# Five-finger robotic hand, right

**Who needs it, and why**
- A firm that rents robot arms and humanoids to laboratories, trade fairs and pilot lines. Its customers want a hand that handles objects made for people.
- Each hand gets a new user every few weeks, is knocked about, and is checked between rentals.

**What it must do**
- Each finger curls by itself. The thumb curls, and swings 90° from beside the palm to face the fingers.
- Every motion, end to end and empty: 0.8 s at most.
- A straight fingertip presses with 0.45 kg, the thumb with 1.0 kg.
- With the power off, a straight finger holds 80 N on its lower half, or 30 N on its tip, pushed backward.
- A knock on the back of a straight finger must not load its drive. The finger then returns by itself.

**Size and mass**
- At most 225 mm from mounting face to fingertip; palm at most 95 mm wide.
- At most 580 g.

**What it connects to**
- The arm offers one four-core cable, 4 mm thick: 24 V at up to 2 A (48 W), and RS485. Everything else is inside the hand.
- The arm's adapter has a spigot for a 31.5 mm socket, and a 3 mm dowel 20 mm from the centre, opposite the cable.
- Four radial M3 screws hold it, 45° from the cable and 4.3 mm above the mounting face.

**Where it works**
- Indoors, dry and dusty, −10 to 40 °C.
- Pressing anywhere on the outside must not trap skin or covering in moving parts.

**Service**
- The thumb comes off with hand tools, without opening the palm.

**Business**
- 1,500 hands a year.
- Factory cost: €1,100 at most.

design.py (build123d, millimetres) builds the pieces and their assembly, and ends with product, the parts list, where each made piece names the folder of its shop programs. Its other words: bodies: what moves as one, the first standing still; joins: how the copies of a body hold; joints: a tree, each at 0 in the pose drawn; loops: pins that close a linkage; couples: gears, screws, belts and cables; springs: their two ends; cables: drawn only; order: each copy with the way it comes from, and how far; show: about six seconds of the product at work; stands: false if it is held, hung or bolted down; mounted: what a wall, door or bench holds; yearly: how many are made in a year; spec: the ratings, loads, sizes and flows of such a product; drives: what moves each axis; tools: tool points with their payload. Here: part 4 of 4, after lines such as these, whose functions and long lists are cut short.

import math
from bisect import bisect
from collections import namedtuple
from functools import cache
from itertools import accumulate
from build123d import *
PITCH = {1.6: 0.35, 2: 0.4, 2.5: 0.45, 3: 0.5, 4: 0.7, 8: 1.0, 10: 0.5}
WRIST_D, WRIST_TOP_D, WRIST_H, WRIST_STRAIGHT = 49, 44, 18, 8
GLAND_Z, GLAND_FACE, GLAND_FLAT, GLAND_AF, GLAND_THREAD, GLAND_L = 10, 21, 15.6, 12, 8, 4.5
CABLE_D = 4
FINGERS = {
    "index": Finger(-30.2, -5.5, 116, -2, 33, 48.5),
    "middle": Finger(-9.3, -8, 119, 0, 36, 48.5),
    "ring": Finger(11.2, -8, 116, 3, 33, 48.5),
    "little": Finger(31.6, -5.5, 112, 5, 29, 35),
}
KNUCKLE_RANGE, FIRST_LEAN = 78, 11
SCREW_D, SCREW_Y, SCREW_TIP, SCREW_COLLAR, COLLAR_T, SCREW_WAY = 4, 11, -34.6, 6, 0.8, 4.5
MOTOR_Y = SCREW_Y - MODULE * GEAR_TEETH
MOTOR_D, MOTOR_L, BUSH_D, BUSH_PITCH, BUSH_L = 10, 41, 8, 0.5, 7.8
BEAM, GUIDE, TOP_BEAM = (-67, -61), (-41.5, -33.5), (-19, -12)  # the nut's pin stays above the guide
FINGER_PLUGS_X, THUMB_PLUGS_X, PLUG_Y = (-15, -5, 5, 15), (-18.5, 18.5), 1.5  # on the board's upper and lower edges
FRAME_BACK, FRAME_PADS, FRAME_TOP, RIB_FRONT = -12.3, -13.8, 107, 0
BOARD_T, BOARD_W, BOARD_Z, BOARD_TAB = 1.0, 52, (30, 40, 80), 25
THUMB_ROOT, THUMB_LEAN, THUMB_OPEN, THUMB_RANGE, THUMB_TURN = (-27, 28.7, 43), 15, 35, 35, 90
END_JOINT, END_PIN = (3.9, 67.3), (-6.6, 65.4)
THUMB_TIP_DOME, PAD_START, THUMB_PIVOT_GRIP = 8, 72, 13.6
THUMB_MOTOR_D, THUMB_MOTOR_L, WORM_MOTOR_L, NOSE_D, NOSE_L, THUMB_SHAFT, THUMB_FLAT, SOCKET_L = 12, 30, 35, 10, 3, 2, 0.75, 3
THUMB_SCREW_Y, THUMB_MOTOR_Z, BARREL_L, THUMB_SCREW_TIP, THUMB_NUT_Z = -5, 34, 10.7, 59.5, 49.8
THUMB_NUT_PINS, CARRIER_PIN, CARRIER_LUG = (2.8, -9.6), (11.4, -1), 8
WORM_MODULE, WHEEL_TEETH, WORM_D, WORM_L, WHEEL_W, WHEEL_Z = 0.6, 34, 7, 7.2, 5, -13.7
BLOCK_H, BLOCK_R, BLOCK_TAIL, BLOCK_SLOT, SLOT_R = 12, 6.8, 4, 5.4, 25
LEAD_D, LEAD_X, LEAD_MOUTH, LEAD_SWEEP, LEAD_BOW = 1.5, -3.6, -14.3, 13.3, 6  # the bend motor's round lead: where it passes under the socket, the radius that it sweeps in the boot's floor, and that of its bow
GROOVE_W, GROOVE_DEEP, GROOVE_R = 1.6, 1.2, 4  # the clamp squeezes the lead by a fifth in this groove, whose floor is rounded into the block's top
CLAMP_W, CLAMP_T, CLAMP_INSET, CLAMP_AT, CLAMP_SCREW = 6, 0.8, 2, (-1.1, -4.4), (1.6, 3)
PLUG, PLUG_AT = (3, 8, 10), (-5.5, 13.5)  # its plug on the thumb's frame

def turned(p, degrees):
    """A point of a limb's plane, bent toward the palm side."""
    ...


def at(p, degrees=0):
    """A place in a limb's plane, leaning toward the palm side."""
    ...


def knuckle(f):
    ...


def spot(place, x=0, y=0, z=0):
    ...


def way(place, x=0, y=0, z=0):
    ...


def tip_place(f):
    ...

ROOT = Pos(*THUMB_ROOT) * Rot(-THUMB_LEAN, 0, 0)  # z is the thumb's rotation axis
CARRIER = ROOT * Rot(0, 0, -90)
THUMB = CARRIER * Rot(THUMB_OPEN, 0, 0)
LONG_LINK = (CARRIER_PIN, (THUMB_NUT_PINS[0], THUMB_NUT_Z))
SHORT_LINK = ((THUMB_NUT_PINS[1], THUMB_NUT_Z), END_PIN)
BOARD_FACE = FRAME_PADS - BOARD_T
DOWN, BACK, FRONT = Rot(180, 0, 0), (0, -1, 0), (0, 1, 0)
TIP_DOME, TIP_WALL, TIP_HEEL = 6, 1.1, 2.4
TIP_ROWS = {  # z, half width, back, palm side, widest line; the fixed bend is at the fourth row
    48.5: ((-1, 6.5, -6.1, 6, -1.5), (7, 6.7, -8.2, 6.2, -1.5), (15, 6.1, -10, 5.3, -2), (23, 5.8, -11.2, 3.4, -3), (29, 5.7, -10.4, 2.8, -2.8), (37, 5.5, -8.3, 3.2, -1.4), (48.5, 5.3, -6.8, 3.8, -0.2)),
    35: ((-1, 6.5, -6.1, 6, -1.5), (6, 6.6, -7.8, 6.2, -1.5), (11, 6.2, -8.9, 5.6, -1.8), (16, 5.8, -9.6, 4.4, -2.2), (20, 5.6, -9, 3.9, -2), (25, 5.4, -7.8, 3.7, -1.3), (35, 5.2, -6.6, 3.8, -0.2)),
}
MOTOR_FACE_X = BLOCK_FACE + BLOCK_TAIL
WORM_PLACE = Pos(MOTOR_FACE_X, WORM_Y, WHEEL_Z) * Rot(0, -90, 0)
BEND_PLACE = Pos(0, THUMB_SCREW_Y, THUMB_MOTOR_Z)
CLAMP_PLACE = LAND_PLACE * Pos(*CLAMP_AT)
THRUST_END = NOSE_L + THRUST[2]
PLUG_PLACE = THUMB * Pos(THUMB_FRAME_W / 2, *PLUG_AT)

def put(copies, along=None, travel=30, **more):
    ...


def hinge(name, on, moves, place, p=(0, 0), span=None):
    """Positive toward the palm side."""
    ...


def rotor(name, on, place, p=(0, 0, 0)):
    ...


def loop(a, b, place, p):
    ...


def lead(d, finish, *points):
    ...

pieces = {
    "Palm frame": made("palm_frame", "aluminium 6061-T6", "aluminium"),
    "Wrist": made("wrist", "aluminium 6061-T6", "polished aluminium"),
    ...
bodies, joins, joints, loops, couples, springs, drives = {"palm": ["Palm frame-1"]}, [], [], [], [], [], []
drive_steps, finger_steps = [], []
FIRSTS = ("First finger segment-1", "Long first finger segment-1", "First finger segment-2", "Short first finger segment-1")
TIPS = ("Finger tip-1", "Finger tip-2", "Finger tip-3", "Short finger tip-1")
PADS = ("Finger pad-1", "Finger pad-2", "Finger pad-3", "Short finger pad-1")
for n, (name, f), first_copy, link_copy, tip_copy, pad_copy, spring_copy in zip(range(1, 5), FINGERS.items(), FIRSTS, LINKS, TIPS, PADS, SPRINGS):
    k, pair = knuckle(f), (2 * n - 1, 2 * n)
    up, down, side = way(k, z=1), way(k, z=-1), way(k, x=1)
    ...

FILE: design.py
bodies |= {
    "worm": ["Worm-1", "Worm motor shaft-1"],
    "carrier": ["Carrier-1", "Spindle-1", "Worm wheel-1", "Root boot-1", "Carrier pin-1", "Anchor pin-1", "Spindle cap-1", "Spindle screw-1"],
    "thumb base": ["Thumb frame-1", "Thumb motor-1", "Thumb plug-1", "Thumb pin-1", "Link hood-1", "Thumb collar-1", "Collar screw-1", "Collar screw-2", "Thumb sleeve-1", "Screw bush-1", "Housing washer-5"],
    "thumb screw": ["Thumb screw-1", "Thumb motor shaft-1", "Shim-5", "Shaft washer-5"],
    "thumb nut": ["Thumb nut-1", "Thumb nut pin-1", "Thumb nut pin-2"],
    "long link": ["Long thumb link-1"],
    "short link": ["Short thumb link-1"],
    "thumb tip": ["Thumb tip-1", "Thumb pad-1", "Thumb pivot-1", "Thumb pivot-2", "Pivot screw-9", "Pivot screw-10"],
}
joins += [
    ["Worm wheel-1", "Spindle-1", "glue"],  # retaining compound
    *([part, "Thumb block-1", "press"] for part in ("Stop pin-1", "Block pin-1", "Block pin-2", "Spindle bush-1", "Spindle bush-2", "End bush-1", "Worm bush-1")),
    *([f"Foot pin-{m}", "Palm frame-1", "press"] for m in (1, 2)),
    *([part, "Carrier-1", "press"] for part in ("Spindle-1", "Carrier pin-1")),
    *([f"Thumb pivot-{m}", "Thumb tip-1", "press"] for m in (1, 2)),
    *([f"Thumb nut pin-{m}", "Thumb nut-1", "press"] for m in (1, 2)),
    ["Screw bush-1", "Thumb frame-1", "press"],
    ["Link hood-1", "Thumb frame-1", "glue"],  # epoxy; a grasp presses the joint shut
    ["Root boot-1", "Carrier-1", "glue"],  # silicone adhesive, here and for the next three
    ["Root socket-1", "Palm skin-1", "glue"],
    ["Thumb plug-1", "Thumb frame-1", "glue"],
    ["Thumb sleeve-1", "Thumb collar-1", "glue"],
    ["Thumb pad-1", "Thumb tip-1", "overmould"],
    ["Palm skin-1", "Palm cover-1", "snap"],  # no stiff catch: its hem is stretched over the cover's rim
]
anchor = turned(CARRIER_PIN, -THUMB_RANGE)
THUMB_TRAVEL = anchor[1] + math.sqrt(math.dist(*LONG_LINK) ** 2 - (anchor[0] - THUMB_NUT_PINS[0]) ** 2) - THUMB_NUT_Z
joints += [
    {"name": "thumb rotation", "type": "hinge", "on": "palm", "moves": "carrier", "at": spot(ROOT, z=WHEEL_Z), "axis": way(ROOT, z=-1), "range": [0, THUMB_TURN]},
    rotor("worm", "palm", ROOT * WORM_PLACE, (0, 0, MOTOR_FACE_X)),
    hinge("thumb bend", "carrier", "thumb base", THUMB, span=(0, THUMB_RANGE)),
    hinge("thumb end joint", "thumb base", "thumb tip", THUMB, END_JOINT),
    {"name": "thumb nut", "type": "slide", "on": "thumb base", "moves": "thumb nut", "at": spot(THUMB, 0, THUMB_SCREW_Y, THUMB_NUT_Z), "axis": way(THUMB, z=1), "range": [0, THUMB_TRAVEL]},
    rotor("thumb screw", "thumb base", THUMB * BEND_PLACE, (0, 0, THRUST_END)),
    hinge("long link", "thumb nut", "long link", THUMB, LONG_LINK[1]),
    hinge("short link", "thumb nut", "short link", THUMB, SHORT_LINK[0]),
]
loops += [loop("long link", "carrier", THUMB, CARRIER_PIN), loop("short link", "thumb tip", THUMB, END_PIN)]
couples += [
    {"follows": "worm", "drive": "thumb rotation", "ratio": -WHEEL_TEETH, "between": ["Worm-1", "Worm wheel-1"]},
    {"follows": "thumb screw", "drive": "thumb nut", "ratio": -360 / PITCH[SCREW_D], "between": ["Thumb screw-1", "Thumb nut-1"]},
]
drives += [
    {"joint": "thumb rotation", "by": ["Worm motor-1", "Worm motor shaft-1"], "rated": 0.6, "peak": 1.2, "speed": 130},
    {"joint": "thumb bend", "by": ["Thumb motor-1", "Thumb motor shaft-1"], "rated": 1.0, "peak": 2.0, "speed": 50},
]

out, lateral, spin = way(THUMB, z=1), way(THUMB, x=-1), way(ROOT, z=1)
against = lambda v: [-c for c in v]
# Fastening threads in metal take thread lock, or a nylon patch where they clamp PC-ABS; lead screws, gears and worm are greased.
# Threaded pieces are screwed in, though each is given as a straight move
order = [
    put("Palm frame-1"),
    put(["Foot pin-1", "Foot pin-2"], (0, 0, -1), 8),
    *drive_steps,
    put("Gear shield-1", FRONT, 10),
    put(["Shield screw-1", "Shield screw-2"], FRONT, 10),
    put("Knuckle bridge-1", (0, 0, 1), 35),
    *finger_steps,
    {"group": "thumb root", "steps": [
        put("Thumb block-1"),
        put(["Block pin-1", "Block pin-2"], (1, 0, 0), 12),
        put("End bush-1", (1, 0, 0), 26),
        put("Worm-1", (1, 0, 0), 26),
        put("Worm bush-1", (1, 0, 0), 10),
        put(["Worm motor-1", "Worm motor shaft-1"], (1, 0, 0), 15),
        put("Worm wheel-1", way(ROOT, y=1), 25),
        put("Stop pin-1", spin, 15),
        put("Spindle bush-1", spin, 8),
        put("Spindle bush-2", against(spin), 8),
        {"group": "carrier", "steps": [put("Carrier-1"), put("Spindle-1", against(spin), 10), put("Carrier pin-1", lateral, 15)]},
        put("@carrier", spin, 20),
        put("Spindle cap-1", against(spin), 10),
        put("Spindle screw-1", against(spin), 10),
        put("Lead clamp-1", way(ROOT * CLAMP_PLACE, z=1), 10),  # over the bend motor's lead, which is laid in its groove at the free length
        put("Clamp screw-1", way(ROOT * CLAMP_PLACE, z=1), 10),
    ]},
    put("@thumb root", path=[[BLOCK_TAIL + 0.5, 0, 0], [0, 35, 0]]),
    put(["Block screw-1", "Block screw-2"], (-1, 0, 0), 20),
    put("Wheel guard-1", against(spin), 30),
    put("Guard screw-1", against(spin), 12),
    put("Board-1", BACK, 10),
    put([f"Board screw-{m}" for m in range(1, 5)], BACK, 10),
    put("Wrist-1", (0, 0, -1), 20),
    put([f"Wrist screw-{m}" for m in range(1, 5)], (0, 0, -1), 25),
    put("Cable gland-1", BACK, 15),
    put("Cuff-1", BACK, 30),
    put(["Cuff screw-1", "Cuff screw-2"], BACK, 20),
    put("Back shell-1", BACK, 30),
    put([f"{kind}-{m}" for kind in ("Shell screw", "Long shell screw") for m in (1, 2)], FRONT, 30),
    put("Palm cover-1", FRONT, 40),
    put([f"Cover screw-{m}" for m in range(1, 4)], FRONT, 15),
    put("Palm skin-1", FRONT, 45),  # skin, socket, boot and sleeve are stretched on
    put("Root socket-1", spin, 35),
    put("Root boot-1", spin, 30),
    {"group": "thumb", "steps": [
        put("Thumb frame-1"),
        put("Screw bush-1", against(out), 50),
        put("Thumb nut-1", path=[way(THUMB, z=3.5), way(THUMB, y=25)], turn={"at": spot(THUMB, 0, 0, THUMB_NUT_Z), "axis": way(THUMB, y=1), "angle": 90}),
        {"group": "thumb screw", "steps": [put("Thumb screw-1"), put("Shim-5", against(out), 10), put(["Housing washer-5", "Shaft washer-5"], against(out), 10)]},
        put("@thumb screw", against(out), 70),
        put(["Thumb motor-1", "Thumb motor shaft-1"], against(out), 50),
        put("Long thumb link-1", way(THUMB, y=1), 10),
        put("Short thumb link-1", way(THUMB, y=-1), 10),
        put(["Thumb nut pin-1", "Thumb nut pin-2"], lateral, 15),
        put("Link hood-1", way(THUMB, y=1), 15),
    ]},
    put("@thumb", out, 30),
    put("Thumb pin-1", lateral, 25),
    put("Anchor pin-1", lateral, 25),
    put("Thumb plug-1", path=[way(THUMB, x=1), way(THUMB, x=10, z=10)]),
    put("Thumb collar-1", out, 40),
    put("Collar screw-1", against(lateral), 10),
    put("Collar screw-2", lateral, 10),
    put("Thumb sleeve-1", out, 75),
    {"group": "thumb tip", "steps": [put("Thumb tip-1"), put("Thumb pad-1", way(THUMB, y=1), 15)]},  # the pad is moulded on, not put on
    put("@thumb tip", out, 15),
    put(["Thumb pivot-1", "Thumb pivot-2"], against(lateral), 20),
    put(["Pivot screw-9", "Pivot screw-10"], lateral, 8),
]

# Supply: 24 V, 2 A from the host, by the red and black cores to J1, a 3 A fuse, a series diode and a TVS.
#   24 V feeds six bridges, limited to 0.67 A for a finger, 0.39 A for the thumb's bend and 0.51 A for its rotation; the controller reads their currents
#   and keeps the sum under 2 A. A converter gives 3.3 V, 0.6 A to the controller, the RS485 driver, the beeper and the encoders.
#   A stall is told by the encoder: a motor that makes under a tenth of its free speed for 0.2 s, above its continuous current
#   (0.23 A for a finger, 0.16 A for the bend, 0.24 A for the rotation), is switched off, and its screw or worm holds the grip.
#   No bridge input is on a pin that pulls up in reset, so the bridges' own pull-downs keep every motor off until the program runs.
# Bus: RS485 B and A on the white and brown cores, J1 to U2, which is ordered as THVD1450DRBR (VSON, 3 x 3). The board has no terminator, so that several hands can share the bus.
# Each motor's ribbon has six cores (two for the winding; 3.3 V, ground, A and B for the encoder) and a keyed plug:
#   index U4 and J2, middle U5 and J3, ring U6 and J4, little U7 and J5, thumb bend U8 and J6, thumb rotation U9 and J7.
#   The bend motor's ribbon ends at a plug on the thumb's frame, which is mated before the sleeve goes on; a round high-flex lead (two cores of AWG 30, four of AWG 34) runs from there to J6.
# The screws and the worm lock themselves, so there is no brake; the host stops the hand by cutting the supply.
# At power-on each axis opens against its stop at a low current, and its encoder counts from there.
RIBBON, CORE, UP, UNDER = 1.0, 1.2, (0, 0, 1), (0, 0, -1)
PLUGS_Y, INLET_Y, JACKET_END, LYING = BOARD_FACE - PLUG_Y, FRAME_PADS + 3, -15.5, CABLE_D / 2
TABLE_LOOP = ((38, -52, 1, 0.1), (68, -15, 0, 1), (41, 24, -1, 0.4), (2, 42, -1, 0.7), (-14, 78, 0, 1))
CORES = (("white", 3.75, 0.7, 0.7), ("brown", 1.25, 0.7, -0.7), ("black", -1.25, -0.7, -0.7), ("red", -3.75, -0.7, 0.7))  # colour, pin's x, place in the jacket


def fixed(*points):
    return [("palm", p, heading) for p, heading in points]


def finger_lead(f, plug_x):
    """From the encoder, behind the frame, down into its plug."""
    x, _, z = start = spot(knuckle(f), 0, MOTOR_Y - MOTOR_D / 2 + 0.3, BEAM[1] + MOTOR_L - 1)
    across, mouth = plug_x - x, BOARD_Z[2] - 0.5
    halfway = (x + 0.7 * across, PLUGS_Y + abs(across) / 12, (z + mouth) / 2 + abs(across) / 10)
    return lead(RIBBON, "grey plastic", *fixed((start, (across / 20, -1, -0.5)), (halfway, (across / 6, -abs(across) / 40, -1)), ((plug_x, PLUGS_Y, mouth), UNDER)))


supply_lead = fixed(
    ((0, JACKET_END, GLAND_Z), BACK),
    ((0, -GLAND_FACE - 9, GLAND_Z), BACK),
    ((10, -47, 6.5), (1, -0.8, -0.3)),
    *(((x, y, LYING), (dx, dy, 0)) for x, y, dx, dy in TABLE_LOOP),
)
rotation_lead = fixed(
    (spot(ROOT * WORM_PLACE, 0, 1 - THUMB_MOTOR_D / 2, 1 - WORM_MOTOR_L), (0.2, -1, 0)),
    ((24.5, -3, 34.5), BACK),
    ((23, -12, 34.5), (-0.6, -1, 0.3)),
    ((THUMB_PLUGS_X[1], PLUGS_Y, BOARD_Z[1] + 0.5), UP),
)
clamped = [(spot(ROOT * CLAMP_PLACE, LEAD_X - CLAMP_AT[0], y, -GROOVE_DEEP / 2), way(ROOT * CLAMP_PLACE, y=-1)) for y in (CLAMP_W - CLAMP_INSET, -CLAMP_INSET)]
bow = [(math.sin(a), math.cos(a)) for a in map(math.radians, range(0, 181, 30))]
bend_lead = [  # 64 mm lie free between the plug and the clamp on the block, more than any pose asks; the slack rolls in a bow under the sleeve, and no bend is under 4.5 in radius
    *(("thumb base", spot(PLUG_PLACE, PLUG[0] / 2 - k / 10, LEAD_BOW * (1 - c), PLUG[2] + LEAD_BOW * s), way(THUMB, 0, s, c)) for k, (s, c) in enumerate(bow)),
    ("carrier", spot(CARRIER, 9.2, 4.5, 9.8), way(CARRIER, 0.1, -0.1, -1)),
    *fixed(
        (spot(ROOT, LEAD_X, -11.5, -5.2), way(ROOT, 0.1, -1, -1.1)),
        (spot(ROOT, LEAD_X, LEAD_MOUTH, -7.1), way(ROOT, 0, -1, -0.4)),
        *clamped,
        ((-28, -5, 32.8), (0.5, -1, -0.15)),
        ((-21.6, -14.2, 34.4), (1, -0.7, 0.6)),
        ((THUMB_PLUGS_X[0], PLUGS_Y, BOARD_Z[1] + 0.5), UP),
    ),
]
bend_tail = [("thumb base", spot(THUMB, x, THUMB_SCREW_Y + y, THUMB_MOTOR_Z - THUMB_MOTOR_L + z), way(THUMB, *heading)) for (x, y, z), heading in (  # long enough for any angle at which the motor comes to rest
    ((-4.6, -2.7, 1), (0, -1, 0)),
    ((-2.5, -6.5, 1), (1, -0.6, 0)),
    ((3.5, -6.5, 1.5), (1, 0.4, 0.2)),
    ((8, -2.8, 4.2), (0.6, 0.7, 0.8)),
)] + [("thumb base", spot(PLUG_PLACE, PLUG[0] / 2), way(THUMB, z=1))]
cables = [
    lead(CABLE_D, "black rubber", *supply_lead),
    *(lead(CORE, f"{colour} plastic", *fixed(((x, JACKET_END, GLAND_Z + z), FRONT), ((x, -8.7 - z, WRIST_H - 0.5), UP), ((pin, INLET_Y, BOARD_Z[0]), UP))) for colour, pin, x, z in CORES),
    *(finger_lead(f, x) for f, x in zip(FINGERS.values(), FINGER_PLUGS_X)),
    lead(LEAD_D, "grey plastic", *bend_lead),
    lead(RIBBON, "grey plastic", *bend_tail),
    lead(RIBBON, "grey plastic", *rotation_lead),
]

TIP_KG, THUMB_KG, HELD_N = 0.45, 1.0, 80  # what a straight finger and the thumb press with; what a straight finger holds on its first segment
PAD_N = 30
tools = [
    *({"on": copy, "at": spot(tip_place(f), 0, TIP_ROWS[f.tip][-1][3], f.tip - TIP_DOME), "payload_kg": TIP_KG} for copy, f in zip(PADS, FINGERS.values())),
    {"on": "Thumb pad-1", "at": spot(THUMB, 0, 6, PAD_START + 10), "payload_kg": THUMB_KG},
]
knuckles = lambda *angles: {f"{name} knuckle": angle for name, angle in zip(FINGERS, angles)}

thumb = lambda turn, bend: {"thumb rotation": turn, "thumb bend": bend}
product = {
    "name": "Five-finger robot hand",
    "yearly": 1500,
    "pieces": pieces,
    "bodies": bodies,
    "joins": joins,
    "joints": joints,
    "loops": loops,
    "couples": couples,
    "springs": springs,
    "drives": drives,
    "tools": tools,
    "cables": cables,
    "order": order,
    "stands": False,
    "mounted": ["Wrist-1"],
    "spec": {
        "grams": 580,
        "size": [None, None, 201],
        "volts": 24,
        "watts": 48,
        "celsius": [-10, 40],
        "loads": [{"on": copy, "newtons": HELD_N, "way": list(BACK), "at": spot(knuckle(f) * at((0, 0), FIRST_LEAN), 0, 12, 0.6 * f.first)} for copy, f in zip(FIRSTS, FINGERS.values())]
        + [{"on": TIPS[1], "newtons": PAD_N, "way": list(BACK), "at": tools[1]["at"]}],
    },
    "show": [
        {"move": thumb(THUMB_TURN, THUMB_RANGE), "seconds": 0.9},  # the thumb comes round
        {"move": thumb(THUMB_TURN, 25) | knuckles(35, 20, 15, 10), "seconds": 0.7},  # pinch
        {"move": thumb(THUMB_TURN, 0) | knuckles(0, 0, 0, 0), "seconds": 0.7},
        {"move": thumb(THUMB_TURN, 8) | knuckles(42, 48, 54, 60), "seconds": 0.7},  # round grasp
        {"move": thumb(0, 0) | knuckles(0, 0, KNUCKLE_RANGE, KNUCKLE_RANGE), "seconds": 0.8},
        {"move": knuckles(*[KNUCKLE_RANGE] * 4), "seconds": 0.9},  # fist
        {"move": knuckles(0, 0, 0, 0), "seconds": 0.9},
    ],
}
